Hand-over from the visit to the pool-supplies distributor.

They sell to owners of home pools who have a filter pump but no robot. They want a suction pool cleaner with a disc: it hangs on the pump's suction hose, wanders over floor and walls by itself, and sends the dirt to the pool's filter. Nothing electrical may go in the water.

What they need:
- 50,000 a year, at a works cost of no more than 15 euros, hose not included.
- The owner's pump draws 76 to 101 L/min at about 0.3 bar of suction. The hose is about 9 m long and ends in a push-on cuff of 38.1 mm bore. The hose must not wind itself up as the cleaner wanders.
- It travels at least 2.5 m a minute, climbs from floor to wall, and turns back at the waterline without drawing air.
- It takes 7 mm grit from under itself, and leaves and seeds up to 12 mm, right through to the hose.
- It runs 6 hours a day for a 200-day season before any working part needs changing.
- It lives in chlorinated water and full sun. It must not scratch vinyl liners.
- It ships assembled, in a carton of 800 x 480 x 650 mm inside, and weighs at most 1.5 kg dry, without the hose.
- Rough handling: 100 N of pull on the hose, a 50 N sideways shove 410 mm above the floor, and 52 N when it is lifted out by hand, full of water. It should not lodge on pool ladders.
- The owner clears a jam with one screwdriver, and changes the disc with no tool.

How it moves and how it is made are open.

**Design reasoning**

**What the note comes down to**

The only power is moving water. Whatever makes the cleaner travel must also let a 12 mm seed through, and survive a season of 1,200 hours. At 1.5 kg dry, plastic parts weigh little under water, so suction must hold the cleaner down, not ballast.

**Travelling on stopped water**

A turbine with gears and wheels would work, but 12 mm debris must pass its blades, and a gear train eats into the 15 euros. A pulsing rubber diaphragm is simpler. At five beats a second it flexes 5 x 3,600 x 1,200 = 21.6 million times a season, so it becomes a wearing part.

I choose a loose wedge, the hammer, which the flow throws from side to side. Each time it shuts a passage, the moving water beyond it stops and nudges the cleaner along.

With one passage, the hose would stop too: 9 m at 38 mm bore holds about 10 kg of water. With two tubes, one is always open and the pump's flow goes on. Each tube is 35 mm outside and 31 mm inside, a bore of 755 mm². At 76 L/min the open tube runs at 1.7 m/s. Its 405 mm hold 0.31 kg of water, so each stop gives about 0.5 N s.

**Why the tubes lean at 45 degrees**

From the disc's axis to the hose end, the line between the tubes is 679 mm long and starts 33 mm above the floor. Upright, it would stand 712 mm high, too tall to stand in the carton. At 30 degrees the cleaner would be about 807 mm long, too long. At 45 degrees it fits both ways, and 0.7 of each nudge points forward.

**A hammer with no pin**

A pivot pin would collect grit and wear. Instead the hammer's round nose, 3.8 mm in radius, lies in a 4 mm notch at the point of a V. The hammer is a 24 degree wedge in a 40 degree V, so it swings 16 degrees. The walls of the V are its stops, seats and seals at once. It is moulded in hard TPU, 55 Shore D, which is kinder to the ASA seats than a rigid wedge. The flow gives it an estimated 0.5 N m.

A curved baffle behind its back leaves 1.5 mm of end play and keeps it in the notch. Slots on both sides of the baffle's cross bar pass 12 and 13 mm balls.

**Two ways in for the dirt**

Eight channels, 7 mm high, run through the foot pad. Together they open 8 x 17 x 7 = 952 mm², more than a tube's bore. But the disc seals to the floor, so the channels alone could starve the drive. Two side windows about 14 mm high, above the foot's flange, keep the water coming and take the leaves and seeds.

**Disc, sole and pad**

The disc is 420 mm across, so it lies flat in the carton with 30 mm to spare on each side. It is TPU of Shore 65 A with a 2 mm sheet. Its underside sits 10 mm above the floor at the centre; its own weight and the suction bring the rim down. It turns freely on the neck of the sole, with about 1 mm of play all round. To change it, the owner stretches its 117 mm bore over the 143 mm pad, 22 percent.

The pad is TPU too, at 80 A, so on the floor only soft material slides on a liner. Four caps cover the sole's screws.

**Turning back at the waterline**

A drum float, 75 x 46 mm, swings on an arm 129 mm long near the hose end and pulls the head round when the cleaner climbs. Left empty it would be too strong. A bought steel washer of 97 g sealed inside takes 0.95 N off its lift and leaves an estimated 0.45 N, or 0.06 N m at the arm's pivot. The flooded cleaner then weighs an estimated 1.2 N; without the washer only about 0.25 N would be left, and the head would rise.

**The hose end**

The spigot tapers from 39.6 to 37 mm over 45 mm, so a 38.1 mm cuff wedges about 19 mm on. It turns in an acetal bush, and suction draws its flange onto a PTFE ring, which is bearing and seal in one. A bayonet nut holds it. At 100 N each of its two lugs takes 50 N on 8 x 3.2 mm: 2 MPa in shear. The hose is the only line to the cleaner; there are no cables.

**Lifting, shoving and ladders**

A springy HDPE strap, 26 x 4.2 mm, bows across the open angle under the tubes, where a ladder could lodge. It is also the handle. Forked clips hold it at both ends.

A 50 N shove acts 385 mm up the tubes from the valve body's rim, which makes 19.2 N m. The two tubes together have a second moment of 56,700 mm⁴, so they see 6 MPa, where PVC yields at about 45.

**Choosing processes at 50,000 a year**

Seventeen kinds of piece are injection moulded. ASA serves the housings because it stands sun better than ABS. PP serves the float arm, the nut and the spigot; HDPE serves the strap and the caps.

The tubes are sawn from extruded PVC. Moulded, each would need draft: at 0.6 degrees its wall would shift 4.2 mm over the length.

The manifold that joins the tubes to the hose has a looped waterway that no core could leave in one piece. I split it into two shells that are identical, one turned half round, so one tool makes both.

Foot and valve body could be one moulding, but the foot draws upright and the sockets at 45 degrees, which calls for slanted cores. I make two and cement them, with tongues inside the joint. The price is a loaded seam.

**Assembly and service**

1. Cement the foot into the valve body. Fit disc and sole with four screws, then pad and caps.
2. Put the hammer in through the pad's mouth. Hook in the baffle and drive its screw, the same size as the other four.
3. Clip the strap into the body and cement in the tubes.
4. Build the head aside: shells, collar, arm, bush, ring, spigot, nut. Cement it onto the tubes; the collar takes the strap's upper clip.
5. Cement the float round its washer and spring it into the arm.

For a jam, one screw frees baffle and hammer through the mouth. The nut comes off by hand for rinsing.

**Check against the note**

- Carton: met. 703 x 420 x 526 mm, and 577 mm high with the float raised, go into 800 x 480 x 650 mm.
- Mass: met by estimate, about 1.3 kg; to be weighed.
- Grit 7 mm and seeds 12 mm: to be tested. The channels and the tighter baffle slot are just that size, with nothing to spare. The pad's blocks must stand taller and the slot open wider before release.
- Pump and speed: to be tested. The pressure lost at 101 L/min must first be worked out against the 0.3 bar. Five beats a second at 10 mm each would give 3 m a minute.
- Climbing, and turning back without drawing air: to be tested. Washers are sold 7 to 9 mm thick, which moves the float's lift between about 0.33 and 0.57 N.
- Hose winding up: the swivel turns endlessly; its drag is to be tested.
- Season's duty, sun and chlorine: to be tested. All resins are stabilised.
- Liners: soft pad and disc on the floor. The hard head leans out past the disc and can touch a wall first; to be tested, and it needs a soft bumper if it leaves marks.
- Hose pull 100 N: the nut's lugs hold in shear, at 2 MPa where PP bears about 15. The strip that carries each lug under its window is still to be worked out in bending. The cemented joints below it and the cuff's grip, estimated at 110 N, are to be tested.
- Shove 50 N: the tubes hold. The cemented seam is the weak spot, at an estimated 19 MPa where it bears about 22; to be tested first. If it cracks, the foot's 6 mm tongues must be longer.
- Lift 52 N: an estimated 15 MPa in the strap, which yields at about 26; to be tested.
- Ladders: the strap closes the gap; to be tested.
- Service: met for a jam, with one screwdriver. The disc needs no tool, but its stretch over the pad is to be tested by hand.
- Cost: not costed, so the 15 euros aren't shown; material, moulding, tools, bought parts and assembly must be summed. The pinless hammer, shared shell tool, stock tube, single screw size and bought washer serve it.

Other trade-offs: nothing stops an owner fitting the disc upside down, when it turns but cannot seal. That stays open: the disc needs a collar that fits only one way, or a moulded mark. The tubes are cemented and cannot be changed singly. A leaf across the baffle may use 0.9 of its 1.5 mm gap. On dry land the cleaner leans over onto its strap.

design.py (build123d, millimetres) builds the pieces and their assembly, and ends with product, the parts list, where each made piece names the folder of its shop programs. Its other words: bodies: what moves as one, the first standing still; joins: how the copies of a body hold; joints: a tree, each at 0 in the pose drawn; holds_by: the pair that keeps a setting, or hand, or load; stops: copies that meet at the end of a range; rolls: how it runs on the floor; order: each copy with the way it comes from, and how far; show: about six seconds of the product at work; stands: false if it is held, hung or bolted down; along: threaded on before the wire is fixed; yearly: how many are made in a year; spec: the ratings, loads, sizes and flows of such a product; turn: leaves its place by turning; tools: tool points with their payload. Part 1 of 2:

FILE: design.py
"""Twin-tube hammer-valve suction pool cleaner."""
import math
from functools import cache

from build123d import *


# Mast: the line between the two tubes. Its Z runs up the tubes, its X points to the upper one. A size ending in _S is measured up it.
MAST_ANGLE, MAST_HEIGHT = 45, 33
TUBE_D, TUBE_OFFSET = 35, 22
TUBE_WALL, TUBE_LENGTH, TUBE_CHAMFER = 2, 405, 0.8
SOCKET_DEPTH, SOCKET_FLOOR_R, SOCKET_BORE_R = 22, TUBE_D / 2 + 0.05, 16.3  # for solvent cement
WALL, DRAFT, LEAD_IN = 2.5, 0.6, 0.6

# Disc. It is moulded flat and soft: under water its own weight lays its rim on the floor, and suction draws the rest down.
DISC_R, DISC_SHEET_R, DISC_T = 210, 201, 2
DISC_HOLES, DISC_HOLE_D, DISC_HOLE_R, DISC_HOLE_TURN = 3, 9, 88, 3
FINS, FIN_START, FIN_FULL, FIN_H, FIN_ROOT, FIN_TOP = 120, 131, 168, 8.5, 2.1, 1.5
DISC_Z, DISC_PLAY, DISC_COLLAR_H = 10, 1, 6.5

# Foot, in the floor's frame. A row of its back wall: height, x of the middle, x and y of the corner, x and y of the cheek.
FLANGE_R, FLANGE_TOP = 62, 20
BACK_ROWS = [(15, -52.5, -38, 28, -30.5, 32.8), (55, -31, -24, 29.5, -20.5, 32), (85, -12, -5.5, 27, -2.5, 31.4)]
CHEEK_FLARE, LEG_FRONT, LEG_HALF = 9, 49.3, 24.6
ARCH = [(-26, 14), (-20, 35, 12), (25.6, 34, 4), (25.3, 14)]
HOOD_BACK, HOOD_HALF, HOOD_Z, HOOD_TOP = -15, 30.3, 36, 45
ROOF_BLEND, FLANGE_BLEND = 5, 1.5
LATCH_X, LATCH_Y, LATCH_SILL, LATCH_H = -11.5, 17, 68, 4.5
SEAM = [(-6.5, 81), (24.5, 36.5), (49.5, 43.5)]  # foot and valve body are two mouldings that meet on the side creases
TONGUE, TONGUE_BACK, PILOT_H, PILOT_PLAY = 6, (-14, 75), 2, 0.4
TONGUE_DRAFT = 0.75  # along the mast, like the chamber's, so that the tongues lie close on its walls for the cement

# Screws, sole, pad and caps
SCREW_D, SCREW_LENGTH, SCREW_PITCH, SCREW_HEAD_D, SCREW_HEAD_H = 3.5, 10, 1.6, 6.5, 2.5
PILOT_D, CLEAR_D, BOSS_D = 2.8, 3.9, 7.5
SCREW_R, SCREW_ANGLES, SCREW_Z, WELL_FLOOR, WELL_R = 46.5, (67.5, 112.5, 247.5, 292.5), 7.7, 2, 5.5
BAFFLE_SCREW_X, EAR_Z = 50.7, 11
NECK_R, SOLE_R, SOLE_RIM_T, SOLE_RING_R = 57.5, 69, 1.2, 64.5
MOUTH, MOUTH_X, MOUTH_PLAY = (84, 56), -3, 0.5
VENT_D, VENT_R = 3, 60.5
PAD_R, PAD_LIP, PAD_WEB, BLOCK_R, CHANNELS, CHANNEL_W, CHANNEL_H = 71.5, 2.4, 2, 53, 8, 16, 7
CAP_Z, CAP_D, CAP_H, CAP_WALL, CAP_GRIP, CAP_BEAD, CAP_BEAD_Z = 3, 10, 4.5, 1.3, 0.1, 0.6, 3

# Valve body. A duct's row: where its far end lies up the mast, its offset there, and its outer and inner radius.
BODY_HALF, BODY_WALL, BODY_TOP, BODY_EDGE_R = 27, 3.2, 150, 2
BODY_SOCKET_R, RIM_R, RIM_S, RIM_T = 19.8, 21.4, 147.5, 3
BODY_RIBS, BODY_RIB_T, BEAD_R, BEAD_S = (121, 129, 137), 1.8, 21, 143.3
DUCT_S, DUCT_BLEND = 125, 1.5
DUCTS = {1: (40, 17.3, 13.3, 10.4), -1: (44, 15, 11.5, 8.2)}
VEE_HALF, VEE_TILT = 20, 2
LUG_PLATES = ((62, 105), (55.5, 97), (49, 90))  # each plate's height over the floor, and its reach
LUG_HALF, LUG_CORNER_R, LUG_WEB_T = 17, 8, 2
NOTCH_S, NOTCH_R, CHAMBER_HALF, GUIDE_W, GUIDE_S, LUG_SLOT_TOP = 107, 4, 25.05, 3.4, 50, 95
SEAT_TRIM_START, SEAT_TRIM_R, SEAT_TRIM_HALF, SEAT_TRIM_DEPTH = 4, 24, {1: 11.5, -1: 10}, 3  # an ellipse that blunts each seat's rim near the notch

# Hammer and baffle
HAMMER_LENGTH, HAMMER_HALF, HAMMER_ANGLE, HAMMER_WALL, HAMMER_PLAY, POCKET_TIP = 70, 21, 12, 4, 0.2, 4.5
HAMMER_SIDE_PLAY, HAMMER_VENT, HAMMER_VENT_PITCH = 0.5, (1.5, 8), 19
BAFFLE_R, BAFFLE_HALF, BAFFLE_RAIL, HORN_GAP = HAMMER_LENGTH + 1.5, 21.7, 17.3, 0.3
FINGER_TIP, BAFFLE_BAR, BAFFLE_HEEL, BAFFLE_FRONT, BAFFLE_WEB_TOP = -18.7, (13.3, 35), 27, LEG_FRONT - WALL, 24
EAR_END, EAR_HALF = 54.1, (7, 2.8)
HOOK_X, HOOK_REACH, HOOK_TILT = -17, 2.5, 8  # the sills' edge, how far the fingers slide in over it, and the baffle's tilt meanwhile

# Manifold; heights are from its shoulder
SHOULDER_S, HEAD_SOCKET_LENGTH, HEAD_SOCKET_R = 549, 38, 19.2
ELBOW_Z, ELBOW_R = 4, 20
BALL_Z, BALL_R, CREASE_R, CREASE_FILLET, EYE_R = 30, 39, 24.5, 3.5, 18
HEAD_RIM_R, HEAD_RIM_Z, HEAD_WEB_T, HEAD_WEB_REACH = 30, 58, 2.4, (29, 26)
HEAD_NECK_R, HEAD_BORE_R, HEAD_NECK_TOP, HEAD_THROAT, LAP, LAP_LENGTH = 23.1, 21, 68.5, 1.5, 1.2, 50
PORT = [(0, 8), (15, 8), (15, 16), (9.5, 21.5), (4, 25), (0, 27)]  # from the U-bend into the loop

# Collar
COLLAR_H, COLLAR_RIB_R, COLLAR_RIB_T, COLLAR_WAIST, COLLAR_BLEND = 19.5, 24, 2.5, 21.5, 18
TAIL_X, TAIL_HALF, TAIL_ANGLE, TAIL_WALL_X, COLLAR_WEB_T = -72, 13, 16, -65, 1.6
PIVOT_S, PIVOT_BOSS_D, PIVOT_HALF = 534.5, 9.6, 23.3
COLLAR_WALL, COLLAR_THROAT, COLLAR_PLAY = 2.2, 15, 0.15

# Swivel
NUT_R, NUT_FLANGE_R, NUT_FLANGE_Z, NUT_TOP_R, NUT_H, NUT_PAD_W, NUT_PAD_R = 27, 32, 10.5, 25.5, 24, 12, 28.2
SPIGOT_TIP_S = 679
SPIGOT_R, SPIGOT_TIP_R = 19.8, 18.5
JOURNAL_R, SPIGOT_FLANGE_R, SPIGOT_WALL, BUSH_T, BUSH_LENGTH, RUN_PLAY = 19.3, 22.9, 2.2, 1.2, 7, 0.15
THRUST_BORE, THRUST_D, THRUST_T = 39.3, 45.9, 2  # a PTFE ring to DIN 7603 A 39 x 46
LUG_W, LUG_H, CAM_R, CAM_REACH, CAM_STOP_W, BAYONET_TURN = 8, 3.2, 24.7, 14, 3, 50  # the nut's bayonet
DETENT, DETENT_ANGLES = 0.4, (10, 14, 19)  # how far it lifts the lug; its foot, crest and foot round the neck
SEAT_PLAY, LATCH_PLAY, END_FLOAT = 0.15, 0.4, 0.6  # with the nut hanging on its lugs

# Float and arm
FLOAT_R, FLOAT_HALF, FLOAT_EDGE_R = 37.5, 23, 7
ARM_LENGTH, ARM_HALF, ARM_D, ARM_BEND_R, CROSSBAR_AT, CROSSBAR_D = 129, 27, 5, 3.5, 71, 4
FLOAT_WALL, FLOAT_LIP_H, FLOAT_BORE_D, FLOAT_TUBE_D = 2.4, 1.5, 7.4, 12
TRIM_BORE, TRIM_D, TRIM_T = 23, 50, 8  # the trim weight, a steel washer to DIN 7349 of 97 g
TRIM_PLAY = 0.6  # each side, for the washer is sold 7 to 9 thick and must not hold the seams open
TRIM_RIBS, TRIM_RIB_T, TRIM_RIB_R = 4, 1.4, 16
PIN_HOLE_D, PIN_END, PIN_BARB, PIN_SLIT, PIN_SLIT_LENGTH = 5.3, COLLAR_THROAT - 3, 0.7, 1.5, 9
ARM_SWING = 98  # from the upper tube to the manifold

# Bumper strap: the corners of its middle line on the mast, and their radii
STRAP_LINE = [(-46.5, 59), (-46.5, 130), (-205, 242), (-50, 486), (-50, 554.3)]
STRAP_RADII, STRAP_W, STRAP_T, STRAP_FULL_S = (38, 62, 130), 26, 4.2, (120, 466)
STRAP_CROWN = (-183, 0, 258)  # where a hand takes it
TAB_W, TAB_PLAY, TAB_SHOULDER_W = 16, 0.15, 20
CLIP_BARB, CLIP_HEAD, CLIP_PLAY, CLIP_SLIT, CLIP_SLIT_LENGTH = 1.5, 5, 0.3, 7, 22


def sin(degrees):
    return math.sin(math.radians(degrees))


def cos(degrees):
    return math.cos(math.radians(degrees))


def tan(degrees):
    return math.tan(math.radians(degrees))


SLOPE = tan(DRAFT)
STANDING = (Align.CENTER, Align.CENTER, Align.MIN)
MAST = Plane((0, 0, MAST_HEIGHT), x_dir=(-sin(MAST_ANGLE), 0, cos(MAST_ANGLE)), z_dir=(cos(MAST_ANGLE), 0, sin(MAST_ANGLE)))
FLOOR = MAST.location.inverse()  # the floor's frame, seen from the mast
NOTCH = MAST.from_local_coords((0, 0, NOTCH_S))
ROOF_ANGLE = MAST_ANGLE - VEE_TILT - VEE_HALF
FRONT_ANGLE = MAST_ANGLE - VEE_TILT + VEE_HALF
FLANGE_Z = FLANGE_TOP - WALL
DISC_BORE_R = NECK_R + DISC_PLAY
HAMMER_SWING = 2 * (VEE_HALF - HAMMER_ANGLE) + 0.3  # seat to seat, with the nose's play
TUBE_S = BODY_TOP - SOCKET_DEPTH
COLLAR_S = SHOULDER_S - COLLAR_H
NUT_S = SHOULDER_S + HEAD_RIM_Z + WALL + 0.1 + LATCH_PLAY
BUSH_S = SHOULDER_S + HEAD_NECK_TOP
THRUST_S = BUSH_S + BUSH_T
SPIGOT_S = THRUST_S + THRUST_T
ARM_ANGLE = math.degrees(math.asin((TUBE_OFFSET + TUBE_D / 2 + FLOAT_R) / ARM_LENGTH))
SOLE_SCREWS = [(SCREW_R * cos(a), SCREW_R * sin(a)) for a in SCREW_ANGLES]
SCREWS = [*[(x, y, SCREW_Z) for x, y in SOLE_SCREWS], (BAFFLE_SCREW_X, 0, EAR_Z)]
SOLE_Z = CHANNEL_H + PAD_WEB
SOLE_STEP_R = NECK_R - WALL - 0.1


def outline(points):
    """A face through these corners; a third number rounds that corner."""
    with BuildSketch() as sketch:
        with BuildLine():
            Polyline([p[:2] for p in points], close=True)
        make_face()
        for x, y, radius in (p for p in points if len(p) == 3):
            fillet(sketch.vertices().sort_by_distance((x, y, 0))[0], radius)
    face = sketch.face()
    return face if face.normal_at().Z > 0 else -face


def prism(points, plane=Plane.XZ, half=100):
    """An outline drawn out to both sides of its plane."""
    with BuildPart() as part:
        extrude(plane * outline(points), half, both=True)
    return part.part


def turned(points):
    """An outline of radii and heights, revolved about Z."""
    with BuildPart() as part:
        revolve(Plane.XZ * outline(points), Axis.Z)
    return part.part


def rib(shape, height, thickness, across=Plane.YZ):
    """A plate at this height that thins away from the parting line, for draft."""
    thin = thickness / 2 - 40 * SLOPE
    with BuildPart() as part:
        extrude(Pos(0, 0, height) * shape, thickness, both=True)
        add(prism([(-40, height - thin), (0, height - thickness / 2), (40, height - thin),
                   (40, height + thin), (0, height + thickness / 2), (-40, height + thin)], across, 200), mode=Mode.INTERSECT)
    return part.part


def taper(half, z0, z1, draft=DRAFT):
    """A slab across Y that is 2 x half wide at z0 and narrows by the draft toward z1."""
    far = half - abs(z1 - z0) * tan(draft)
    return prism([(-half, z0), (half, z0), (far, z1), (-far, z1)], Plane.YZ, 200)


def peanut(radius, waist, blend):
    """Two circles on the tubes, joined by a waist."""
    with BuildSketch() as sketch:
        with Locations((TUBE_OFFSET, 0), (-TUBE_OFFSET, 0)):
            Circle(radius)
        Rectangle(2 * TUBE_OFFSET, 2 * waist)
        fillet(sketch.vertices().filter_by_position(Axis.X, 1 - TUBE_OFFSET, TUBE_OFFSET - 1), blend)
    return sketch.sketch


def wedge(nose_r, half_angle, length):
    """A V with a round nose about the origin, opening toward -y."""
    x, y = nose_r * cos(half_angle), nose_r * sin(half_angle)
    wide = x + (length + y) * tan(half_angle)
    with BuildSketch() as sketch:
        with BuildLine():
            Polyline((x, y), (wide, -length), (-wide, -length), (-x, y))
            ThreePointArc((-x, y), (0, nose_r), (x, y))
        make_face()
    return sketch.sketch


def vee_point(angle, out, x):
    """The point at x on the chamber's roof (out > 0) or front wall (out < 0), so far out from the notch's centre."""
    return x, NOTCH.Z + (x - NOTCH.X) * tan(angle) + out / cos(angle)


def seam_point(leg, out, x):
    """The point at x on the crease (leg 0) or the step (leg 1) of the seam, moved out toward the valve body."""
    (x0, z0), (x1, z1) = SEAM[leg:leg + 2]
    rise = (z1 - z0) / (x1 - x0)
    return x, z0 + (x - x0) * rise + out * math.hypot(1, rise)


def cement_socket():
    """The tapered bore for a tube: its floor at z = 0, its mouth above."""
    mouth = SOCKET_FLOOR_R + SOCKET_DEPTH * SLOPE
    return [(SOCKET_FLOOR_R, 0), (mouth - LEAD_IN * SLOPE, SOCKET_DEPTH - LEAD_IN), (mouth + LEAD_IN / 2, SOCKET_DEPTH)]


def disc_dish():
    """What lies under the disc: its flat face, and the slant of its rim and fin ends."""
    return turned([(0, 0), (DISC_SHEET_R, 0), (DISC_R, FIN_H - 0.5), (2 * DISC_R, FIN_H - 0.5), (2 * DISC_R, -40), (0, -40)])


def make_disc():
    with BuildPart() as fin:
        with BuildSketch(Plane.XZ):
            with BuildLine():
                Polyline((FIN_FULL, FIN_H), (DISC_R, FIN_H), (DISC_R, 1), (FIN_START, 1), (FIN_START, DISC_T))
                TangentArc((FIN_FULL, FIN_H), (FIN_START, DISC_T), tangent=(-1, 0))
            make_face()
        extrude(amount=FIN_ROOT, both=True)
        add(prism([(-FIN_ROOT / 2, 0), (FIN_ROOT / 2, 0), (FIN_TOP / 2, FIN_H + 1), (-FIN_TOP / 2, FIN_H + 1)], Plane.YZ, 2 * DISC_R), mode=Mode.INTERSECT)
    with BuildPart() as disc:
        collar = DISC_BORE_R + WALL
        add(turned([(DISC_BORE_R, 0), (DISC_R - 2, 0), (DISC_R - 2, DISC_T), (collar + 0.2, DISC_T, 1),
                    (collar, DISC_COLLAR_H, 0.8), (DISC_BORE_R + 0.15, DISC_COLLAR_H, 0.8)]))
        with PolarLocations(0, FINS):
            add(fin.part)
        add(disc_dish(), mode=Mode.SUBTRACT)
        with PolarLocations(DISC_HOLE_R, DISC_HOLES, DISC_HOLE_TURN):
            Cone(DISC_HOLE_D / 2, DISC_HOLE_D / 2 + 0.1, DISC_T, align=STANDING, mode=Mode.SUBTRACT)
    return disc.part


def tower(inset):
    """The foot's back wall and flaring cheeks as a solid, so far inside their outer faces."""
    (x0, z0), (x1, z1) = SEAM[:2]
    crease = Plane((x0, 0, z0), x_dir=(z1 - z0, 0, x0 - x1), z_dir=(x1 - x0, 0, z1 - z0))
    half, front = BODY_HALF - inset, SEAM[1][0] - inset
    flare = [(inset, half + inset * tan(CHEEK_FLARE)), (120, half + 120 * tan(CHEEK_FLARE))]
    roof = NOTCH_R + (0 if inset else BODY_WALL - BODY_HALF * SLOPE)
    with BuildPart() as part:
        for z, middle, corner_x, corner_y, cheek_x, cheek_y in BACK_ROWS:
            corner, cheek = (corner_x + inset, corner_y - 0.7 * inset), (cheek_x + 0.7 * inset, cheek_y - inset)
            side = [corner, cheek, (front + (SEAM[1][1] - z) * 2 * SLOPE, cheek[1])]
            with BuildSketch(Plane.XY.offset(z)):
                with BuildLine():
                    ThreePointArc(corner, (middle + 1.15 * inset, 0), (corner[0], -corner[1]))
                    Polyline(*side, *[(x, -y) for x, y in reversed(side)])
                make_face()
        loft()
        add(prism([*flare, *[(x, -y) for x, y in reversed(flare)]], crease, 120), mode=Mode.INTERSECT)
        add(prism([vee_point(ROOF_ANGLE, roof, -70), vee_point(ROOF_ANGLE, roof, 60), (60, 0), (-70, 0)]), mode=Mode.INTERSECT)
        if not inset:
            fillet(part.faces().sort_by(Axis.Z)[-1].edges().sort_by(Axis.X)[0], ROOF_BLEND)
    return part.part


@cache
def foot_room():
    """The waterway through the foot, wide under the cheeks and narrow between leg and tongues."""
    back, front, base = TONGUE_BACK[0] - 1, LEG_FRONT - WALL, BACK_ROWS[0][0]
    with BuildPart() as room:
        add(prism([(back, base), (front, base), (front - 1, vee_point(ROOF_ANGLE, NOTCH_R, front - 1)[1]), vee_point(ROOF_ANGLE, NOTCH_R, back + 5), (back, BACK_ROWS[1][0])]))
        add(taper(LEG_HALF - WALL + 0.2, base, 120), mode=Mode.INTERSECT)
        add(tower(WALL))
    return room.part


def foot_windows(reach=40):
    """The side window and the latch window of the -Y side, widening outward."""
    latch = [(LATCH_X - 12, LATCH_SILL), (LATCH_X, LATCH_SILL, 1), (LATCH_X, LATCH_SILL + LATCH_H, 1), (LATCH_X - 12, LATCH_SILL + LATCH_H)]
    with BuildPart() as windows:
        extrude(Plane.XZ.offset(LEG_HALF - 5) * outline(ARCH), reach, taper=-2)
        extrude(Plane.XZ.offset(LATCH_Y) * outline(latch), reach, taper=-1)
    return windows.part


def hoods():
    """A lip flares out of each cheek over its side window."""
    side = [(HOOD_HALF + 0.2, FLANGE_TOP + 5), (HOOD_HALF, HOOD_Z), (LEG_HALF + 1, HOOD_TOP + 2)]
    with BuildPart() as part:
        add(prism([*side, *[(-y, z) for y, z in reversed(side)]], Plane.YZ))
        front = SEAM[1][0] + (SEAM[1][1] - FLANGE_Z) * 2 * SLOPE
        add(prism([(HOOD_BACK, FLANGE_Z), (front, FLANGE_Z), SEAM[1], seam_point(0, 0, 0), (HOOD_BACK, HOOD_TOP + 5)]), mode=Mode.INTERSECT)
    return part.part


def screw_boss(face, seat):
    """The boss for a screw whose head bears at face; it hangs from the flange down to seat. And its pilot hole."""
    floor, pilot = face + SCREW_LENGTH + 0.6, PILOT_D / 2
    top = max(floor + 1.8, FLANGE_TOP) - 0.5
    boss = turned([(0, seat), (BOSS_D / 2 - (FLANGE_Z - seat) * SLOPE, seat), (BOSS_D / 2, FLANGE_Z), (BOSS_D / 2 - 0.1, top, 0.8), (0, top)])
    hole = turned([(0, seat), (pilot + LEAD_IN, seat), (pilot + 0.05, seat + LEAD_IN), (pilot + 0.05 - (floor - seat) * SLOPE, floor), (0, floor)])
    return boss, hole


def make_foot():
    base, (roof_x, _), (step_x, _) = BACK_ROWS[0][0], SEAM[0], SEAM[1]
    wall_x, ring = LEG_FRONT - WALL - 1.3, NECK_R - WALL - PILOT_PLAY
    knee = MAST.to_local_coords(Vector(step_x, 0, SEAM[1][1])).Z
    with BuildPart() as foot:
        # the front leg, and the tongues that go up inside the valve body, with a lead-in along their tips
        add(prism([(0, base), (LEG_FRONT, base), seam_point(1, 0, LEG_FRONT - 0.5), seam_point(1, 0, wall_x), seam_point(1, TONGUE, wall_x - 1.5),
                   seam_point(1, TONGUE, step_x + WALL), seam_point(0, TONGUE, roof_x + TONGUE + 1.5), vee_point(ROOF_ANGLE, NOTCH_R - 0.7, roof_x + 1.5),
                   TONGUE_BACK, (0, HOOD_TOP + WALL)]))
        add(MAST.location * taper(LEG_HALF + 40 * tan(TONGUE_DRAFT), knee - 40, BODY_TOP, TONGUE_DRAFT), mode=Mode.INTERSECT)
        tips = foot.edges().filter_by_position(Axis.X, 1, wall_x - TONGUE).filter_by_position(Axis.Z, SEAM[2][1], LATCH_SILL)
        chamfer(tips.filter_by(Axis.Y, reverse=True), LEAD_IN)
        add(tower(0))
        add(hoods())
        add(foot_windows(), mode=Mode.SUBTRACT)
        add(foot_windows().mirror(Plane.XZ), mode=Mode.SUBTRACT)
        split(bisect_by=Plane.XY.offset(FLANGE_Z + 1))
        # the flange, crowned for draft, and under it the pilot for the sole's neck
        add(turned([(0, FLANGE_Z), (FLANGE_R, FLANGE_Z), (FLANGE_R - 0.03, FLANGE_TOP - 0.4, 0.8), (0, FLANGE_TOP + 0.7)]))
        fillet(foot.edges(Select.NEW).filter_by_position(Axis.X, -FLANGE_R, ARCH[0][0]), FLANGE_BLEND)
        add(turned([(ring - 1.6, FLANGE_Z), (ring, FLANGE_Z), (ring - 0.05, FLANGE_Z - PILOT_H + 0.5), (ring - 0.5, FLANGE_Z - PILOT_H), (ring - 1.5, FLANGE_Z - PILOT_H)]))
        add(foot_room(), mode=Mode.SUBTRACT)
        # four bosses for the sole, and one for the baffle, which rises through the flange in front of the leg
        for places, face, seat in ((SOLE_SCREWS, SCREW_Z, SCREW_Z + WELL_FLOOR), ([(BAFFLE_SCREW_X, 0)], EAR_Z, EAR_Z + WALL)):
            boss, hole = screw_boss(face, seat)
            with Locations(places):
                add(boss)
                add(hole, mode=Mode.SUBTRACT)
    return foot.part


def mouth(ear_end):
    """The intake through pad and sole. The baffle and the hammer come out by it, with only the baffle's screw undone."""
    front = BAFFLE_FRONT + MOUTH_PLAY
    half = [(x, -y - MOUTH_PLAY) for x, y in ((0, BAFFLE_HALF), (front, BAFFLE_HALF), (front, EAR_HALF[0]), (ear_end, EAR_HALF[1]))]
    with BuildSketch() as sketch:
        with Locations((MOUTH_X, 0)):
            SlotOverall(*MOUTH)
        add(outline([*half, *[(x, -y) for x, y in reversed(half)]]))
    return sketch.sketch


def make_sole():
    """Its neck is the disc's axle. Its low flange roofs the pad's channels and carries the disc on a ring."""
    top, flange, rim, rebate = SOLE_Z + WALL, CHANNEL_H + WALL, CHANNEL_H + SOLE_RIM_T, SOLE_R - PAD_LIP - 0.1
    with BuildPart() as sole:
        add(turned([(0, SOLE_Z), (SOLE_STEP_R - 0.1, SOLE_Z), (SOLE_STEP_R, CHANNEL_H), (SOLE_R, CHANNEL_H), (SOLE_R - 0.05, rim), (rebate, rim), (rebate - 0.05, flange),
                    (SOLE_RING_R + 1.2, flange), (SOLE_RING_R + 0.7, DISC_Z), (SOLE_RING_R - 0.7, DISC_Z), (SOLE_RING_R - 1.2, flange),
                    (NECK_R + 0.1, flange, 0.6), (NECK_R - 0.1, FLANGE_Z, 0.6), (NECK_R - WALL, FLANGE_Z), (NECK_R - WALL - 0.15, top), (0, top)]))
        extrude(Pos(0, 0, SOLE_Z) * mouth(EAR_END + MOUTH_PLAY), WALL, dir=(0, 0, 1), taper=-2, mode=Mode.SUBTRACT)
        # air leaves the pad's hollow blocks through these vents
        with Locations((0, 0, CHANNEL_H)), PolarLocations(VENT_R, CHANNELS, 180 / CHANNELS):
            Cylinder(VENT_D / 2, WALL, align=STANDING, mode=Mode.SUBTRACT)
        # the foot's bosses stand in these wells, which clock the sole
        floor, well = SCREW_Z + WELL_FLOOR, BOSS_D / 2 + 0.1
        with Locations(SOLE_SCREWS):
            add(turned([(0, SCREW_Z), (WELL_R - 0.2, SCREW_Z, 0.5), (WELL_R, SOLE_Z), (0, SOLE_Z)]))
            add(turned([(0, SCREW_Z), (CLEAR_D / 2, SCREW_Z), (CLEAR_D / 2, floor), (well, floor), (well + 0.3, top), (0, top)]), mode=Mode.SUBTRACT)
    return sole.part


def pad_hollows():
    """The insides of the traction blocks, and the recesses for the sole's wells and the caps' beads."""
    bead = CAP_Z + CAP_BEAD_Z
    with BuildPart() as hollows:
        with BuildSketch(Plane.XY.offset(CHANNEL_H)):
            Circle(SOLE_R - 0.7)
            Circle(BLOCK_R + WALL - 0.3, mode=Mode.SUBTRACT)
            with PolarLocations(PAD_R - 10, CHANNELS):
                Rectangle(40, CHANNEL_W + 2 * WALL + 1, mode=Mode.SUBTRACT)
        extrude(amount=WALL - CHANNEL_H, taper=3)
        with Locations([(x, y, bead) for x, y in SOLE_SCREWS]):
            Cone(CAP_D / 2 + CAP_BEAD + 0.1, CAP_D / 2 + CAP_BEAD + 0.2, SOLE_Z - bead, align=STANDING)
    return hollows.part


def make_foot_pad():
    """Eight hollow blocks between a centre web and an outer band, whose lip is stretched into the sole's rebate."""
    top, rim = CHANNEL_H + WALL, CHANNEL_H + SOLE_RIM_T
    with BuildPart() as pad:
        add(turned([(0, CHANNEL_H), (BLOCK_R - 1, CHANNEL_H), (BLOCK_R, 0, 1), (PAD_R - 1, 0, 2), (PAD_R, CHANNEL_H), (PAD_R - 0.1, top - 0.3, 1),
                    (SOLE_R - PAD_LIP + 0.1, top), (SOLE_R - PAD_LIP, rim), (SOLE_R, rim), (SOLE_R, CHANNEL_H),
                    (SOLE_STEP_R - 0.1, CHANNEL_H), (SOLE_STEP_R - 0.2, SOLE_Z), (0, SOLE_Z)]))
        # channels between the traction blocks let water, sand and grit in from under the disc
        channel = [(-CHANNEL_W / 2 - 1, 0), (CHANNEL_W / 2 + 1, 0), (CHANNEL_W / 2, CHANNEL_H), (-CHANNEL_W / 2, CHANNEL_H)]
        with PolarLocations(PAD_R - 10, CHANNELS):
            add(prism(channel, Plane.YZ, 20), mode=Mode.SUBTRACT)
        extrude(Pos(0, 0, CHANNEL_H) * mouth(NECK_R), PAD_WEB, dir=(0, 0, 1), mode=Mode.SUBTRACT)
        with Locations([(x, y, CAP_Z) for x, y in SOLE_SCREWS]):
            Cone(CAP_D / 2 + WALL, CAP_D / 2 + WALL + 0.3, SOLE_Z - CAP_Z, align=STANDING)
            Cone(CAP_D / 2, CAP_D / 2 - CAP_BEAD_Z * SLOPE, CAP_BEAD_Z, align=STANDING, mode=Mode.SUBTRACT)
        add(pad_hollows(), mode=Mode.SUBTRACT)
        with PolarLocations(VENT_R, CHANNELS, 180 / CHANNELS):
            Cylinder(VENT_D / 2, WALL, align=STANDING, mode=Mode.SUBTRACT)
    return pad.part


def make_screw_cap():
    """Its bead snaps through the soft pad."""
    r = (CAP_D + CAP_GRIP) / 2
    with BuildPart() as cap:
        add(turned([(0, 0), (r - 0.04, 0, 0.5), (r, CAP_BEAD_Z), (r + CAP_BEAD, CAP_BEAD_Z), (r + CAP_BEAD, CAP_BEAD_Z + 0.8), (r - 0.2, CAP_H),
                    (r - CAP_WALL, CAP_H), (r - CAP_WALL - 0.1, CAP_WALL, 0.5), (0, CAP_WALL)]))
    return cap.part


def make_screw():
    r, head = SCREW_D / 2, SCREW_HEAD_D / 2
    with BuildPart() as screw:
        add(turned([(0, -SCREW_LENGTH), (r - 0.5, -SCREW_LENGTH), (r, 0.5 - SCREW_LENGTH), (r, 0), (head, 0), (head, SCREW_HEAD_H, 1.3), (0, SCREW_HEAD_H)]))
        with BuildSketch(Plane.XY.offset(SCREW_HEAD_H)):
            Rectangle(3.6, 0.8)
            Rectangle(0.8, 3.6)
        extrude(amount=-1.5, mode=Mode.SUBTRACT)
    return screw.part


def duct(side, inside):
    """The cone that leads from a seat to the socket of the upper (1) or lower (-1) tube."""
    far, centre, outer, inner = DUCTS[side]
    with BuildPart() as part:
        with BuildSketch(Plane.XY.offset(far)), Locations((side * centre, 0)):
            Circle(inner if inside else outer)
        with BuildSketch(Plane.XY.offset(TUBE_S if inside else DUCT_S)), Locations((side * TUBE_OFFSET, 0)):
            Circle(SOCKET_BORE_R if inside else BODY_SOCKET_R)
        loft()
    return part.part


def seat_trim(side):
    """Where a duct leaves its seat at a flat angle, the seat's rim is cut back to a blunt land."""
    angle = VEE_HALF + side * VEE_TILT
    seat = Plane((0, 0, NOTCH_S), x_dir=(side * sin(angle), 0, -cos(angle)), z_dir=(side * cos(angle), 0, sin(angle))).offset(NOTCH_R)
    with BuildPart() as trim:
        with BuildSketch(seat), Locations((SEAT_TRIM_START + SEAT_TRIM_R, 0)):
            Ellipse(SEAT_TRIM_R, SEAT_TRIM_HALF[side])
        extrude(amount=SEAT_TRIM_DEPTH, both=True)
    return trim.part


def vee(nose_r):
    """The chamber's V in the valve body's side view."""
    return Pos(0, NOTCH_S) * Rot(0, 0, VEE_TILT) * wedge(nose_r, VEE_HALF, NOTCH_S + 10)


@cache
def chamber():
    """The hammer's room, with a guide rib on each side wall."""
    with BuildPart() as guide:
        with BuildSketch(Plane.XZ.offset(HAMMER_HALF - 1)), Locations((0, GUIDE_S)):
            Trapezoid(GUIDE_W, BODY_TOP - GUIDE_S, 90 + DRAFT, align=(Align.CENTER, Align.MIN))
        extrude(amount=BODY_WALL + 5)
        add(taper(HAMMER_HALF + HAMMER_SIDE_PLAY, NOTCH_S - HAMMER_LENGTH, BODY_TOP), mode=Mode.SUBTRACT)
        mirror(about=Plane.XZ)
    with BuildPart() as room:
        extrude(Plane.XZ * vee(NOTCH_R), BODY_HALF, both=True)
        add(taper(CHAMBER_HALF, -20, BODY_TOP), mode=Mode.INTERSECT)
        add(guide.part, mode=Mode.SUBTRACT)
    return room.part


def below_seam():
    """All that lies on the foot's side of the seam, in the valve body's frame."""
    top, front = seam_point(0, 0, SEAM[0][0] - 10), seam_point(1, 0, SEAM[2][0] + 2)
    return FLOOR * prism([top, SEAM[1], front, (front[0], -100), (-200, -100), (-200, top[1])])


def tab_slot(x, z0, z1):
    """The slot for one of the strap's tabs, widening up the mast."""
    with BuildPart() as slot:
        with BuildSketch(Plane.XY.offset(z0)), Locations((x, 0)):
            Rectangle(STRAP_T + 2 * TAB_PLAY, TAB_W + 2 * TAB_PLAY)
        extrude(amount=z1 - z0, taper=-DRAFT)
    return slot.part


def clip_seat():
    """A wedge under the lowest lug plate: its face is square to the strap's clip, which can't ramp out of it."""
    x, start = STRAP_LINE[0]
    outer, face = x - STRAP_T / 2 - LUG_WEB_T - TAB_PLAY, start + CLIP_HEAD + CLIP_PLAY
    plate = (LUG_PLATES[-1][0] - MAST_HEIGHT) / sin(MAST_ANGLE)  # where the plate's middle crosses the mast
    corners = [(outer, face), ((plate - face) * tan(MAST_ANGLE), face), (outer, plate - outer / tan(MAST_ANGLE))]
    with BuildPart() as seat:
        extrude(Plane.XZ * outline(corners), TAB_W / 2 + TAB_PLAY + LUG_WEB_T, both=True, taper=DRAFT)
    return seat.part


def make_valve_body():
    with BuildSketch() as waist:
        Rectangle(2 * TUBE_OFFSET, 2 * BODY_SOCKET_R - 0.4)
    with BuildPart() as body:
        # the V-shaped chamber, and the ducts that grow out of its roof and front
        with BuildSketch(Plane.XZ):
            add(vee(NOTCH_R + BODY_WALL))
        extrude(amount=BODY_HALF, taper=DRAFT)
        fillet(body.faces().sort_by(Axis.Y)[0].edges(), BODY_EDGE_R)
        mirror(about=Plane.XZ)
        add(duct(1, False))
        fillet(body.edges(Select.NEW), DUCT_BLEND)
        add(duct(-1, False))
        add(below_seam(), mode=Mode.SUBTRACT)
        # the sockets, with their rim and bead, and the web and ribs between them
        with Locations([(side * TUBE_OFFSET, 0, DUCT_S) for side in DUCTS]):
            Cylinder(BODY_SOCKET_R, BODY_TOP - DUCT_S, align=STANDING)
        add(rib(peanut(RIM_R, RIM_R / 2, 5), RIM_S, RIM_T))
        add(rib(peanut(BEAD_R, RIM_R / 2, 5), BEAD_S, BODY_RIB_T))
        for height in BODY_RIBS:
            add(rib(waist.sketch, height, BODY_RIB_T))
        with Locations((0, 0, NOTCH_S)):
            Box(TUBE_OFFSET, WALL, RIM_S - NOTCH_S, align=STANDING)
        # three level plates, tied by a web, hold the strap's lower tab
        roots, slots = [], []
        for height, reach in LUG_PLATES:
            root = NOTCH.X + (height - NOTCH.Z) / tan(FRONT_ANGLE) + NOTCH_R + 2
            plate = outline([(root, -LUG_HALF), (reach - 1, -LUG_HALF, LUG_CORNER_R), (reach, 0), (reach - 1, LUG_HALF, LUG_CORNER_R), (root, LUG_HALF)])
            add(FLOOR * rib(plate, height, WALL))
            roots.append((root, height))
            slots.append(((height - MAST_HEIGHT) / tan(MAST_ANGLE) - STRAP_LINE[0][0] / sin(MAST_ANGLE), height))
        add(FLOOR * prism([roots[0], roots[-1], slots[-1], slots[0]], half=LUG_WEB_T / 2))
        add(clip_seat())
        add(tab_slot(*STRAP_LINE[0], LUG_SLOT_TOP), mode=Mode.SUBTRACT)
        # the waterways; where a duct breaks into the chamber is the hammer's seat
        add(chamber(), mode=Mode.SUBTRACT)
        for side in DUCTS:
            add(duct(side, True), mode=Mode.SUBTRACT)
            add(seat_trim(side), mode=Mode.SUBTRACT)
            with Locations((side * TUBE_OFFSET, 0, TUBE_S)):
                add(turned([(0, 0), *cement_socket(), (0, SOCKET_DEPTH)]), mode=Mode.SUBTRACT)
    return body.part


def hammer_pockets():
    """Two pockets open to the back, each with a vent through the nose that lets the air out."""
    slant = (NOTCH_R - HAMMER_PLAY - HAMMER_WALL) / cos(HAMMER_ANGLE)
    corners = [(slant - z * tan(HAMMER_ANGLE), z) for z in (-POCKET_TIP, -HAMMER_LENGTH)]
    with BuildPart() as pockets:
        add(prism([*corners, *[(-x, z) for x, z in reversed(corners)]]))
        add(taper(HAMMER_HALF - HAMMER_WALL, -HAMMER_LENGTH, 0), mode=Mode.INTERSECT)
        add(taper(HAMMER_WALL / 2 + 0.3, 0, -HAMMER_LENGTH - 1), mode=Mode.SUBTRACT)
        with BuildSketch(Plane.XY.offset(-POCKET_TIP - 1)), GridLocations(0, HAMMER_VENT_PITCH, 1, 2):
            Rectangle(*HAMMER_VENT)
        extrude(amount=POCKET_TIP + NOTCH_R + 2, taper=DRAFT)
    return pockets.part


def make_hammer():
    """Its nose's centre is the origin; its back is an arc about it."""
    with BuildPart() as hammer:
        with BuildSketch(Plane.XZ):
            add(wedge(NOTCH_R - HAMMER_PLAY, HAMMER_ANGLE, HAMMER_LENGTH + 1))
            Circle(HAMMER_LENGTH, mode=Mode.INTERSECT)
        extrude(amount=HAMMER_HALF + 1, both=True)
        add(taper(HAMMER_HALF, -HAMMER_LENGTH - 1, 10), mode=Mode.INTERSECT)
        add(hammer_pockets(), mode=Mode.SUBTRACT)
    return hammer.part


def arc_point(radius, x):
    """The point at x on a circle about the notch, below it."""
    return x, NOTCH.Z - math.sqrt(radius ** 2 - (x - NOTCH.X) ** 2)


def baffle_horn():
    """Where the baffle's rails end, just under the chamber's roof."""
    out = NOTCH_R - HORN_GAP
    return vee_point(ROOF_ANGLE, out, NOTCH.X - math.sqrt(BAFFLE_R ** 2 - out ** 2) * cos(ROOF_ANGLE) - out * sin(ROOF_ANGLE))


def baffle_underside():
    """The lower edge of the baffle's side plates, from the fingers' tips to the heel."""
    return [(FINGER_TIP, LATCH_SILL), (LATCH_X + 1, LATCH_SILL), arc_point(BAFFLE_R + WALL, baffle_horn()[0] - 0.7), (BAFFLE_HEEL, EAR_Z)]


def baffle_room():
    """The waterway between the baffle's side plates, under its rails and cross bar."""
    outer, web = BAFFLE_R + WALL, BAFFLE_FRONT - WALL
    shoulder, middle, front = baffle_underside()[2], arc_point(outer, BAFFLE_BAR[0]), arc_point(outer, web - 0.5)
    with BuildPart() as room:
        with BuildSketch(Plane.XZ):
            with BuildLine():
                ThreePointArc(shoulder, middle, front)
                Polyline(front, (web, EAR_Z), (0, EAR_Z), shoulder)
            make_face()
        extrude(amount=BAFFLE_HALF, both=True)
        add(taper(BAFFLE_HALF - WALL, EAR_Z, NOTCH.Z), mode=Mode.INTERSECT)
    return room.part


def make_baffle():
    """It keeps the hammer in its notch. Two deep side plates, whose front edges lie on the foot's wall, hold the cross bar off the hammer against the flow."""
    tip, knee, shoulder, heel = baffle_underside()
    arc = [baffle_horn(), arc_point(BAFFLE_R, BAFFLE_BAR[0]), arc_point(BAFFLE_R, BAFFLE_FRONT + 0.5)]
    with BuildPart() as baffle:
        with BuildSketch(Plane.XZ):
            with BuildLine():
                Polyline(arc[0], vee_point(ROOF_ANGLE, NOTCH_R - HORN_GAP, arc[0][0] - 1.5), (knee[0] - 1, LATCH_SILL + WALL),
                         (FINGER_TIP + 1.5, LATCH_SILL + WALL), (FINGER_TIP, LATCH_SILL + 0.6), tip, knee, shoulder, heel, (arc[2][0], EAR_Z), arc[2])
                ThreePointArc(*arc)
            make_face()
        extrude(amount=BAFFLE_HALF + 1, both=True)
        plan = outline([(FINGER_TIP - 10, -BAFFLE_HALF), (BAFFLE_FRONT, -BAFFLE_HALF), (BAFFLE_FRONT, BAFFLE_HALF), (FINGER_TIP - 10, BAFFLE_HALF)])
        extrude(Pos(0, 0, EAR_Z) * plan, 90, taper=DRAFT, mode=Mode.INTERSECT)
        add(baffle_room(), mode=Mode.SUBTRACT)
        # a slot each side of the cross bar: they pass stones of 12 and 13 mm, and the manifold beyond them passes 15
        for x0, x1, z in ((FINGER_TIP - 15, BAFFLE_BAR[0], EAR_Z), (BAFFLE_BAR[1], EAR_END, BAFFLE_WEB_TOP)):
            opening = outline([(x0, -BAFFLE_RAIL, 2), (x1, -BAFFLE_RAIL, 2), (x1, BAFFLE_RAIL, 2), (x0, BAFFLE_RAIL, 2)])
            extrude(Pos(0, 0, z) * opening, 90, taper=-DRAFT, mode=Mode.SUBTRACT)
        # the ear for its screw stands out from the web between the plates
        ear = [(BAFFLE_FRONT - 1, -EAR_HALF[0]), (EAR_END, -EAR_HALF[1])]
        extrude(Pos(0, 0, EAR_Z) * outline([*ear, *[(x, -y) for x, y in reversed(ear)]]), WALL, taper=DRAFT)
        with Locations((BAFFLE_SCREW_X, 0, EAR_Z)):
            Cylinder(CLEAR_D / 2, WALL, align=STANDING, mode=Mode.SUBTRACT)
    return baffle.part


def make_drive_tube():
    with BuildPart() as tube:
        Cylinder(TUBE_D / 2, TUBE_LENGTH, align=STANDING)
        chamfer(tube.edges().filter_by(GeomType.CIRCLE), TUBE_CHAMFER)
        Cylinder(TUBE_D / 2 - TUBE_WALL, TUBE_LENGTH, align=STANDING, mode=Mode.SUBTRACT)
    return tube.part


def elbow(radius):
    """Half of the U-bend: a D-shaped section that rises from the shoulder and turns to the parting face."""
    with BuildSketch() as section:
        with BuildLine():
            Polyline((TUBE_OFFSET, radius), (0, radius + 0.4), (0, -radius - 0.4), (TUBE_OFFSET, -radius))
            ThreePointArc((TUBE_OFFSET, -radius), (TUBE_OFFSET + radius, 0), (TUBE_OFFSET, radius))
        make_face()
    with BuildPart() as part:
        extrude(section.sketch, ELBOW_Z, dir=(0, 0, 1))
        revolve(Pos(0, 0, ELBOW_Z) * section.sketch, Axis((0, 0, ELBOW_Z), (0, -1, 0)), 90)
    return part.part


def loop(inset):
    """Half of the loop that leads round the U-bend to the neck: a ball with a funnel sunk into it."""
    ball, eye = BALL_R - inset, EYE_R + inset
    crease = (CREASE_R + 0.85 * inset, math.sqrt(ball ** 2 - (CREASE_R + 0.85 * inset) ** 2))
    floor = [(eye, 0)] if inset else [(0, 0), (0, WALL), (eye + 0.4, WALL)]
    with BuildPart() as part:
        with BuildSketch(Plane.XZ) as section:
            with BuildLine():
                Polyline((ball, 0), *floor, crease)
                RadiusArc(crease, (ball, 0), ball)
            make_face()
            fillet(section.vertices().sort_by(Axis.Y)[-1], CREASE_FILLET - inset * 0.85)
        revolve(axis=Axis.Z)
    return Pos(0, 0, BALL_Z) * Rot(0, 90, 0) * part.part


@cache
def manifold_room():
    """The waterway in one shell."""
    throat = HEAD_RIM_Z - 1.2
    with BuildPart() as room:
        add(loop(WALL))
        add(elbow(ELBOW_R - WALL))
        add(prism(PORT, half=EYE_R + 5))
        add(prism([(0, WALL), (50, WALL + 50 * SLOPE), (50, HEAD_RIM_Z - 50 * SLOPE), (0, HEAD_RIM_Z)]), mode=Mode.INTERSECT)
        # the neck's bore, flared where the loop's two branches meet under it
        add(turned([(0, throat), (HEAD_BORE_R + HEAD_THROAT, throat), (HEAD_BORE_R + HEAD_THROAT, HEAD_RIM_Z), (HEAD_BORE_R, HEAD_RIM_Z + HEAD_THROAT),
                    (HEAD_BORE_R, HEAD_NECK_TOP), (0, HEAD_NECK_TOP)]))
        split(bisect_by=Plane.YZ)
    return room.part


def manifold_lap(side, play):
    """The lap along the loop's seam: a lip on the +Y side (1), its rebate on the other (-1)."""
    inner = BALL_R - WALL
    with BuildPart() as lap:
        with BuildSketch(Plane.YZ), Locations((0, BALL_Z)):
            Circle(inner + LAP + play)
            Circle(inner - 10 * play, mode=Mode.SUBTRACT)
            with Locations((side * BALL_R / 2, 0)):
                Rectangle(BALL_R, LAP_LENGTH + 2 * play, mode=Mode.INTERSECT)
        extrude(amount=-side * (LAP + play))
    return lap.part


def bayonet_cam():
    """The ledge that one of the nut's lugs turns under, clockwise, over a detent and up to a stop."""
    rim, ledge, inner = HEAD_RIM_Z + WALL - 0.5, NUT_S + LUG_H - SHOULDER_S, HEAD_NECK_R - 1
    seat = LUG_W / 2 + SEAT_PLAY
    radii = (HEAD_NECK_R - 0.05, HEAD_NECK_R + SEAT_PLAY + DETENT, HEAD_NECK_R - 0.05)
    detent = [(r * cos(a), r * sin(a)) for r, a in zip(radii, DETENT_ANGLES)]
    with BuildPart() as cam:
        add(turned([(inner, rim), (CAM_R, rim), (CAM_R, HEAD_NECK_TOP - LEAD_IN), (CAM_R - LEAD_IN, HEAD_NECK_TOP), (inner, HEAD_NECK_TOP)]))
        side = [(-seat - CAM_STOP_W, rim), (-seat, rim), (-seat, ledge), (CAM_REACH - 3, ledge), (CAM_REACH, ledge + 0.8), (CAM_REACH, HEAD_NECK_TOP), (-seat - CAM_STOP_W, HEAD_NECK_TOP)]
        extrude(Plane.YZ * outline(side), CAM_R + 1, mode=Mode.INTERSECT)
        extrude(Pos(0, 0, rim) * outline([*detent, (inner * cos(DETENT_ANGLES[1]), inner * sin(DETENT_ANGLES[1]))]), ledge - rim)
    return cam.part


def make_manifold_shell():
    """Two of these, one turned half round the mast, make the manifold."""
    with BuildSketch() as rim:
        Circle(HEAD_RIM_R)
    with BuildPart() as web:
        add(prism([(0, BALL_Z), (HEAD_WEB_REACH[0], BALL_Z), (HEAD_WEB_REACH[1], HEAD_RIM_Z + 1), (0, HEAD_RIM_Z + 1)]))
        add(prism([(0, -HEAD_WEB_T / 2), (40, 40 * SLOPE - HEAD_WEB_T / 2), (40, HEAD_WEB_T / 2 - 40 * SLOPE), (0, HEAD_WEB_T / 2)], Plane.XY), mode=Mode.INTERSECT)
    with BuildPart() as shell:
        add(loop(0))
        add(elbow(ELBOW_R))
        add(prism([(0, 0), (50, 0), (50, HEAD_RIM_Z + 1), (0, HEAD_RIM_Z + 1)]), mode=Mode.INTERSECT)
        add(rib(rim.sketch, HEAD_RIM_Z + WALL / 2, WALL + 0.2, Plane.XZ))
        with Locations((0, 0, HEAD_RIM_Z)):
            Cylinder(HEAD_NECK_R, HEAD_NECK_TOP - HEAD_RIM_Z, align=STANDING)
        # a web ties the U-bend to the rim
        add(web.part)
        split(bisect_by=Plane.YZ)  # the seam runs along the loop's ridge
        add(bayonet_cam())
        with Locations((TUBE_OFFSET, 0, -HEAD_SOCKET_LENGTH)):
            Cone(HEAD_SOCKET_R, HEAD_SOCKET_R + HEAD_SOCKET_LENGTH * SLOPE, HEAD_SOCKET_LENGTH, align=STANDING)
        add(manifold_room(), mode=Mode.SUBTRACT)
        add(manifold_bore(), mode=Mode.SUBTRACT)
        add(manifold_lap(1, 0))
        add(manifold_lap(-1, 0.1), mode=Mode.SUBTRACT)
    return shell.part


def manifold_bore():
    """The tube's socket and the way from it to the U-bend."""
    floor = SOCKET_DEPTH - HEAD_SOCKET_LENGTH
    corners = [(0, WALL + 1.5), (SOCKET_BORE_R - 0.2, WALL + 1.5), (SOCKET_BORE_R, floor), *[(r, floor - z) for r, z in cement_socket()], (0, -HEAD_SOCKET_LENGTH)]
    return Pos(TUBE_OFFSET, 0, 0) * turned(corners)


def collar_bore(height=COLLAR_H):
    """It sits on the taper of the manifold's sockets."""
    with BuildPart() as bore:
        extrude(peanut(HEAD_SOCKET_R + (HEAD_SOCKET_LENGTH - COLLAR_H) * SLOPE + COLLAR_PLAY, COLLAR_THROAT, 6), height, dir=(0, 0, 1), taper=-DRAFT)
    return bore.part


def make_collar():
    tube = -TUBE_OFFSET
    with BuildSketch() as plate:
        add(peanut(COLLAR_RIB_R, COLLAR_WAIST, COLLAR_BLEND))
        flank = (tube - COLLAR_RIB_R * sin(TAIL_ANGLE), COLLAR_RIB_R * cos(TAIL_ANGLE))
        add(outline([flank, (TAIL_X + 0.5, TAIL_HALF, 4), (TAIL_X, 3), (TAIL_X, -3), (TAIL_X + 0.5, -TAIL_HALF, 4), (flank[0], -flank[1])]))
    band = HEAD_SOCKET_R + COLLAR_WALL + 0.4
    with BuildPart() as collar:
        extrude(Pos(0, 0, 0.6) * peanut(band, COLLAR_THROAT + COLLAR_WALL, 4), COLLAR_H - 1.2, dir=(0, 0, 1))
        for height in (COLLAR_RIB_T / 2, COLLAR_H / 2, COLLAR_H - COLLAR_RIB_T / 2):
            add(rib(plate.sketch, height, COLLAR_RIB_T))
        # a wall across the tail ties the three ribs together
        with BuildSketch(Plane.XY.offset(1)):
            Polygon(*[(TAIL_WALL_X + x, y) for x, y in ((-1.1, 0), (-1, -TAB_W / 2), (1, -TAB_W / 2), (1.1, 0), (1, TAB_W / 2), (-1, TAB_W / 2))], align=None)
        extrude(amount=COLLAR_H - 2)
        # a web along the tail, and one across the waist
        with Locations(((TAIL_WALL_X - TUBE_OFFSET) / 2, 0, 1)):
            Box(-TAIL_WALL_X - TUBE_OFFSET, COLLAR_WEB_T, COLLAR_H - 2, align=STANDING)
        tip, reach = COLLAR_WEB_T / 2 - 0.1, COLLAR_WAIST - 0.3
        across = [(COLLAR_WEB_T / 2 + 0.2, 0), (tip, reach), (-tip, reach)]
        extrude(Pos(0, 0, 1) * outline([*across, *[(-x, -y) for x, y in across]]), COLLAR_H - 2)
        # bosses for the float arm's pins, whose barbs open out behind them
        for side in (1, -1):
            with Locations(Plane((0, side * PIVOT_HALF, PIVOT_S - COLLAR_S), z_dir=(0, -side, 0))):
                Cone(PIVOT_BOSS_D / 2 - 0.2, PIVOT_BOSS_D / 2, PIVOT_HALF - COLLAR_THROAT, align=STANDING)
                Cone(PIN_HOLE_D / 2 + 0.1, PIN_HOLE_D / 2, PIVOT_HALF - COLLAR_THROAT + 0.5, align=STANDING, mode=Mode.SUBTRACT)
        add(collar_bore(), mode=Mode.SUBTRACT)
        add(tab_slot(STRAP_LINE[-1][0], 0, COLLAR_H), mode=Mode.SUBTRACT)
    return collar.part


def make_swivel_bush():
    """The spigot's journal bearing; its flange gives the thrust washer a face without a seam."""
    bore, seat = JOURNAL_R + RUN_PLAY, HEAD_BORE_R - 0.1
    with BuildPart() as bush:
        add(turned([(bore, -BUSH_LENGTH), (seat - 0.4, -BUSH_LENGTH), (seat - 0.07, 0.5 - BUSH_LENGTH), (seat, 0), (HEAD_NECK_R - 0.1, 0),
                    (HEAD_NECK_R - 0.15, BUSH_T), (bore + 0.4, BUSH_T), (bore + 0.09, BUSH_T - 0.4)]))
    return bush.part


def washer(bore, d, thickness):
    with BuildPart() as ring:
        Cylinder(d / 2, thickness, align=STANDING)
        Cylinder(bore / 2, thickness, align=STANDING, mode=Mode.SUBTRACT)
    return ring.part


def make_thrust_washer():
    """Suction draws the spigot's flange onto it, so it is the swivel's seal too."""
    return washer(THRUST_BORE, THRUST_D, THRUST_T)

def make_trim_weight():
    return washer(TRIM_BORE, TRIM_D, TRIM_T)


def make_spigot():
    tip, cuff, skirt = SPIGOT_TIP_S - SPIGOT_S, NUT_S + NUT_H - SPIGOT_S, BUSH_S - BUSH_LENGTH - SPIGOT_S
    with BuildPart() as spigot:
        add(turned([(SPIGOT_R - SPIGOT_WALL - 0.1, skirt), (JOURNAL_R - 0.5, skirt), (JOURNAL_R - 0.05, skirt + LEAD_IN), (JOURNAL_R + 0.05, 0),
                    (SPIGOT_FLANGE_R, 0), (SPIGOT_FLANGE_R - 0.05, SPIGOT_WALL), (SPIGOT_R + 0.12, SPIGOT_WALL), (SPIGOT_R, cuff),
                    (SPIGOT_TIP_R, tip, 1), (SPIGOT_TIP_R - SPIGOT_WALL, tip), (SPIGOT_R - SPIGOT_WALL - 0.35, cuff)]))
    return spigot.part


def nut_bore():
    """The room in the nut. It clears the neck's cams, the thrust washer and the spigot, and leaves two lugs in the mouth."""
    cams, lugs = CAM_R + SEAT_PLAY, HEAD_NECK_R + SEAT_PLAY
    step, shoulder = BUSH_S + LATCH_PLAY - NUT_S, SPIGOT_S + SPIGOT_WALL + END_FLOAT - NUT_S
    with BuildPart() as room:
        add(turned([(0, 0), (cams + 0.6, 0), (cams + 0.08, LEAD_IN), (cams, step), (0, step)]))
        Box(2 * NUT_R, LUG_W, step, align=STANDING, mode=Mode.SUBTRACT)
        add(turned([(0, 0), (lugs + 0.6, 0), (lugs + 0.03, LEAD_IN), (lugs, LUG_H), (lugs - 0.1, shoulder), (SPIGOT_R + 0.37, shoulder), (SPIGOT_R + 0.25, NUT_H), (0, NUT_H)]))
    return room.part


def nut_window():
    """The window over the lug of the +X side, through which the mould forms it."""
    with BuildPart() as window:
        with BuildSketch(Plane.YZ.offset(HEAD_NECK_R - 0.8)), Locations((0, LUG_H)):
            Rectangle(LUG_W + 0.4, BUSH_S + LATCH_PLAY - NUT_S - LUG_H, align=(Align.CENTER, Align.MIN))
        extrude(amount=10, taper=-DRAFT)
    return window.part


def make_swivel_nut():
    """A bayonet cap: it goes on and comes off by hand, to rinse the swivel and the manifold."""
    flange, sleeve = NUT_FLANGE_Z, SPIGOT_R + 0.3 + WALL
    crown = SPIGOT_S + SPIGOT_WALL + END_FLOAT - NUT_S + WALL
    with BuildPart() as nut:
        add(turned([(0, 0), (NUT_R, 0), (NUT_R, flange - 0.3), (NUT_FLANGE_R, flange, 0.7), (NUT_FLANGE_R, flange + 2, 0.7), (NUT_TOP_R, flange + 2.4),
                    (NUT_TOP_R, crown - 0.3, 1.5), (sleeve, crown), (sleeve, NUT_H - WALL - 0.3), (NUT_TOP_R, NUT_H - WALL, 0.5), (NUT_TOP_R, NUT_H - 0.5, 0.8),
                    (SPIGOT_R, NUT_H), (0, NUT_H)]))
        # raised pads frame the two windows
        for plane in (Plane.YZ, -Plane.YZ):
            with BuildSketch(plane.offset(CAM_R)), Locations(plane.to_local_coords(Vector(0, 0, flange / 2 + 0.5))):
                Rectangle(NUT_PAD_W, flange - 0.2)
            extrude(amount=NUT_PAD_R - CAM_R, taper=3)
        add(nut_bore(), mode=Mode.SUBTRACT)
        with PolarLocations(0, 2):
            add(nut_window(), mode=Mode.SUBTRACT)
    return nut.part


def trim_rib():
    root, seat, top = FLOAT_TUBE_D / 2 - 0.5, TRIM_BORE / 2 - 0.1, FLOAT_HALF - FLOAT_WALL + 0.5
    step = TRIM_T / 2 + TRIM_PLAY
    with BuildPart() as part:
        add(prism([(root, 1), (seat - LEAD_IN, 1), (seat - 0.05, 1 + LEAD_IN), (seat, step), (TRIM_RIB_R, step), (TRIM_RIB_R + 2, top), (root, top)]))
        add(taper(TRIM_RIB_T / 2, top, 0), mode=Mode.INTERSECT)
    return part.part


def float_shell(lap):
    """Half of the drum round an open axle tube, with the step that the pin's barb opens behind; lap: the corners of both seams, rim and tube, from their inner faces outward."""
    hole, bore, tube, inside = PIN_HOLE_D / 2, FLOAT_BORE_D / 2, FLOAT_TUBE_D / 2, FLOAT_HALF - FLOAT_WALL
    rim, axle = ([(r + out, z) for out, z in lap] for r in (FLOAT_R - FLOAT_WALL, bore + COLLAR_THROAT * SLOPE))
    with BuildPart() as shell:
        add(turned([*rim, (FLOAT_R - 0.3, 0), (FLOAT_R, 0.5), (FLOAT_R - 0.5, FLOAT_HALF - 0.6, FLOAT_EDGE_R), (hole + 1.3, FLOAT_HALF), (hole + 0.08, FLOAT_HALF - 1.2),
                    (hole, COLLAR_THROAT), (bore, COLLAR_THROAT), *axle, (tube, 0), (tube + inside * SLOPE, inside, 1),
                    (FLOAT_R - FLOAT_WALL - 0.5, inside - 0.6, FLOAT_EDGE_R - FLOAT_WALL)]))
        # stepped ribs centre the trim weight and shut it in between the halves
        with PolarLocations(0, TRIM_RIBS):
            add(trim_rib())
    return shell.part


def make_float_cup():
    """The half with the lips."""
    return float_shell([(0, -FLOAT_LIP_H), (1, -FLOAT_LIP_H), (LAP - 0.05, 0)])


def make_float_lid():
    """The half with the rebates."""
    return float_shell([(0, FLOAT_LIP_H + 0.1), (LAP - 0.1, FLOAT_LIP_H + 0.1), (LAP, 0)])


def make_float_arm():
    """It turns about Y, and its legs run along X. Its four pins are split and barbed: each holds about 30 N, and a firm pull frees it."""
    r = ARM_D / 2
    barb = turned([(0, 0), (r - 1.1, 0), (r, 1.8), (r, 2.3), (r - PIN_BARB - 0.05, 2.75), (0, 2.75)])
    with BuildPart() as arm:
        with BuildLine() as leg:
            FilletPolyline((0, PIN_END), (0, ARM_HALF), (ARM_LENGTH, ARM_HALF), (ARM_LENGTH, PIN_END), radius=ARM_BEND_R)
        with BuildSketch(Plane.XZ.offset(-PIN_END)):
            Circle(r)
        sweep(path=leg.line)
        chamfer(arm.edges().filter_by(GeomType.CIRCLE).group_by(Axis.Y)[0], LEAD_IN)
        with Locations([Plane((x, PIN_END, 0), x_dir=(1, 0, 0), z_dir=(0, 1, 0)) for x in (0, ARM_LENGTH)]):
            with GridLocations(2 * PIN_BARB, 0, 2, 1):
                add(barb)
            Box(PIN_SLIT, 2 * ARM_D, PIN_SLIT_LENGTH, align=STANDING, mode=Mode.SUBTRACT)
        mirror(about=Plane.XZ)
        with Locations((CROSSBAR_AT, 0, 0)):
            Cylinder(CROSSBAR_D / 2, 2 * ARM_HALF, rotation=(90, 0, 0))
    return arm.part


def clip_slits(reach=2 * STRAP_T):
    """The gaps in the strap's two forks, widening toward the tubes."""
    with BuildPart() as slits:
        for x, z in (STRAP_LINE[0], STRAP_LINE[-1]):
            with BuildSketch(Plane.YZ.offset(x - STRAP_T / 2 - 0.5)), Locations((0, z)):
                SlotOverall(2 * CLIP_SLIT_LENGTH, CLIP_SLIT, 90)
            extrude(amount=reach, taper=-DRAFT)
    return slits.part
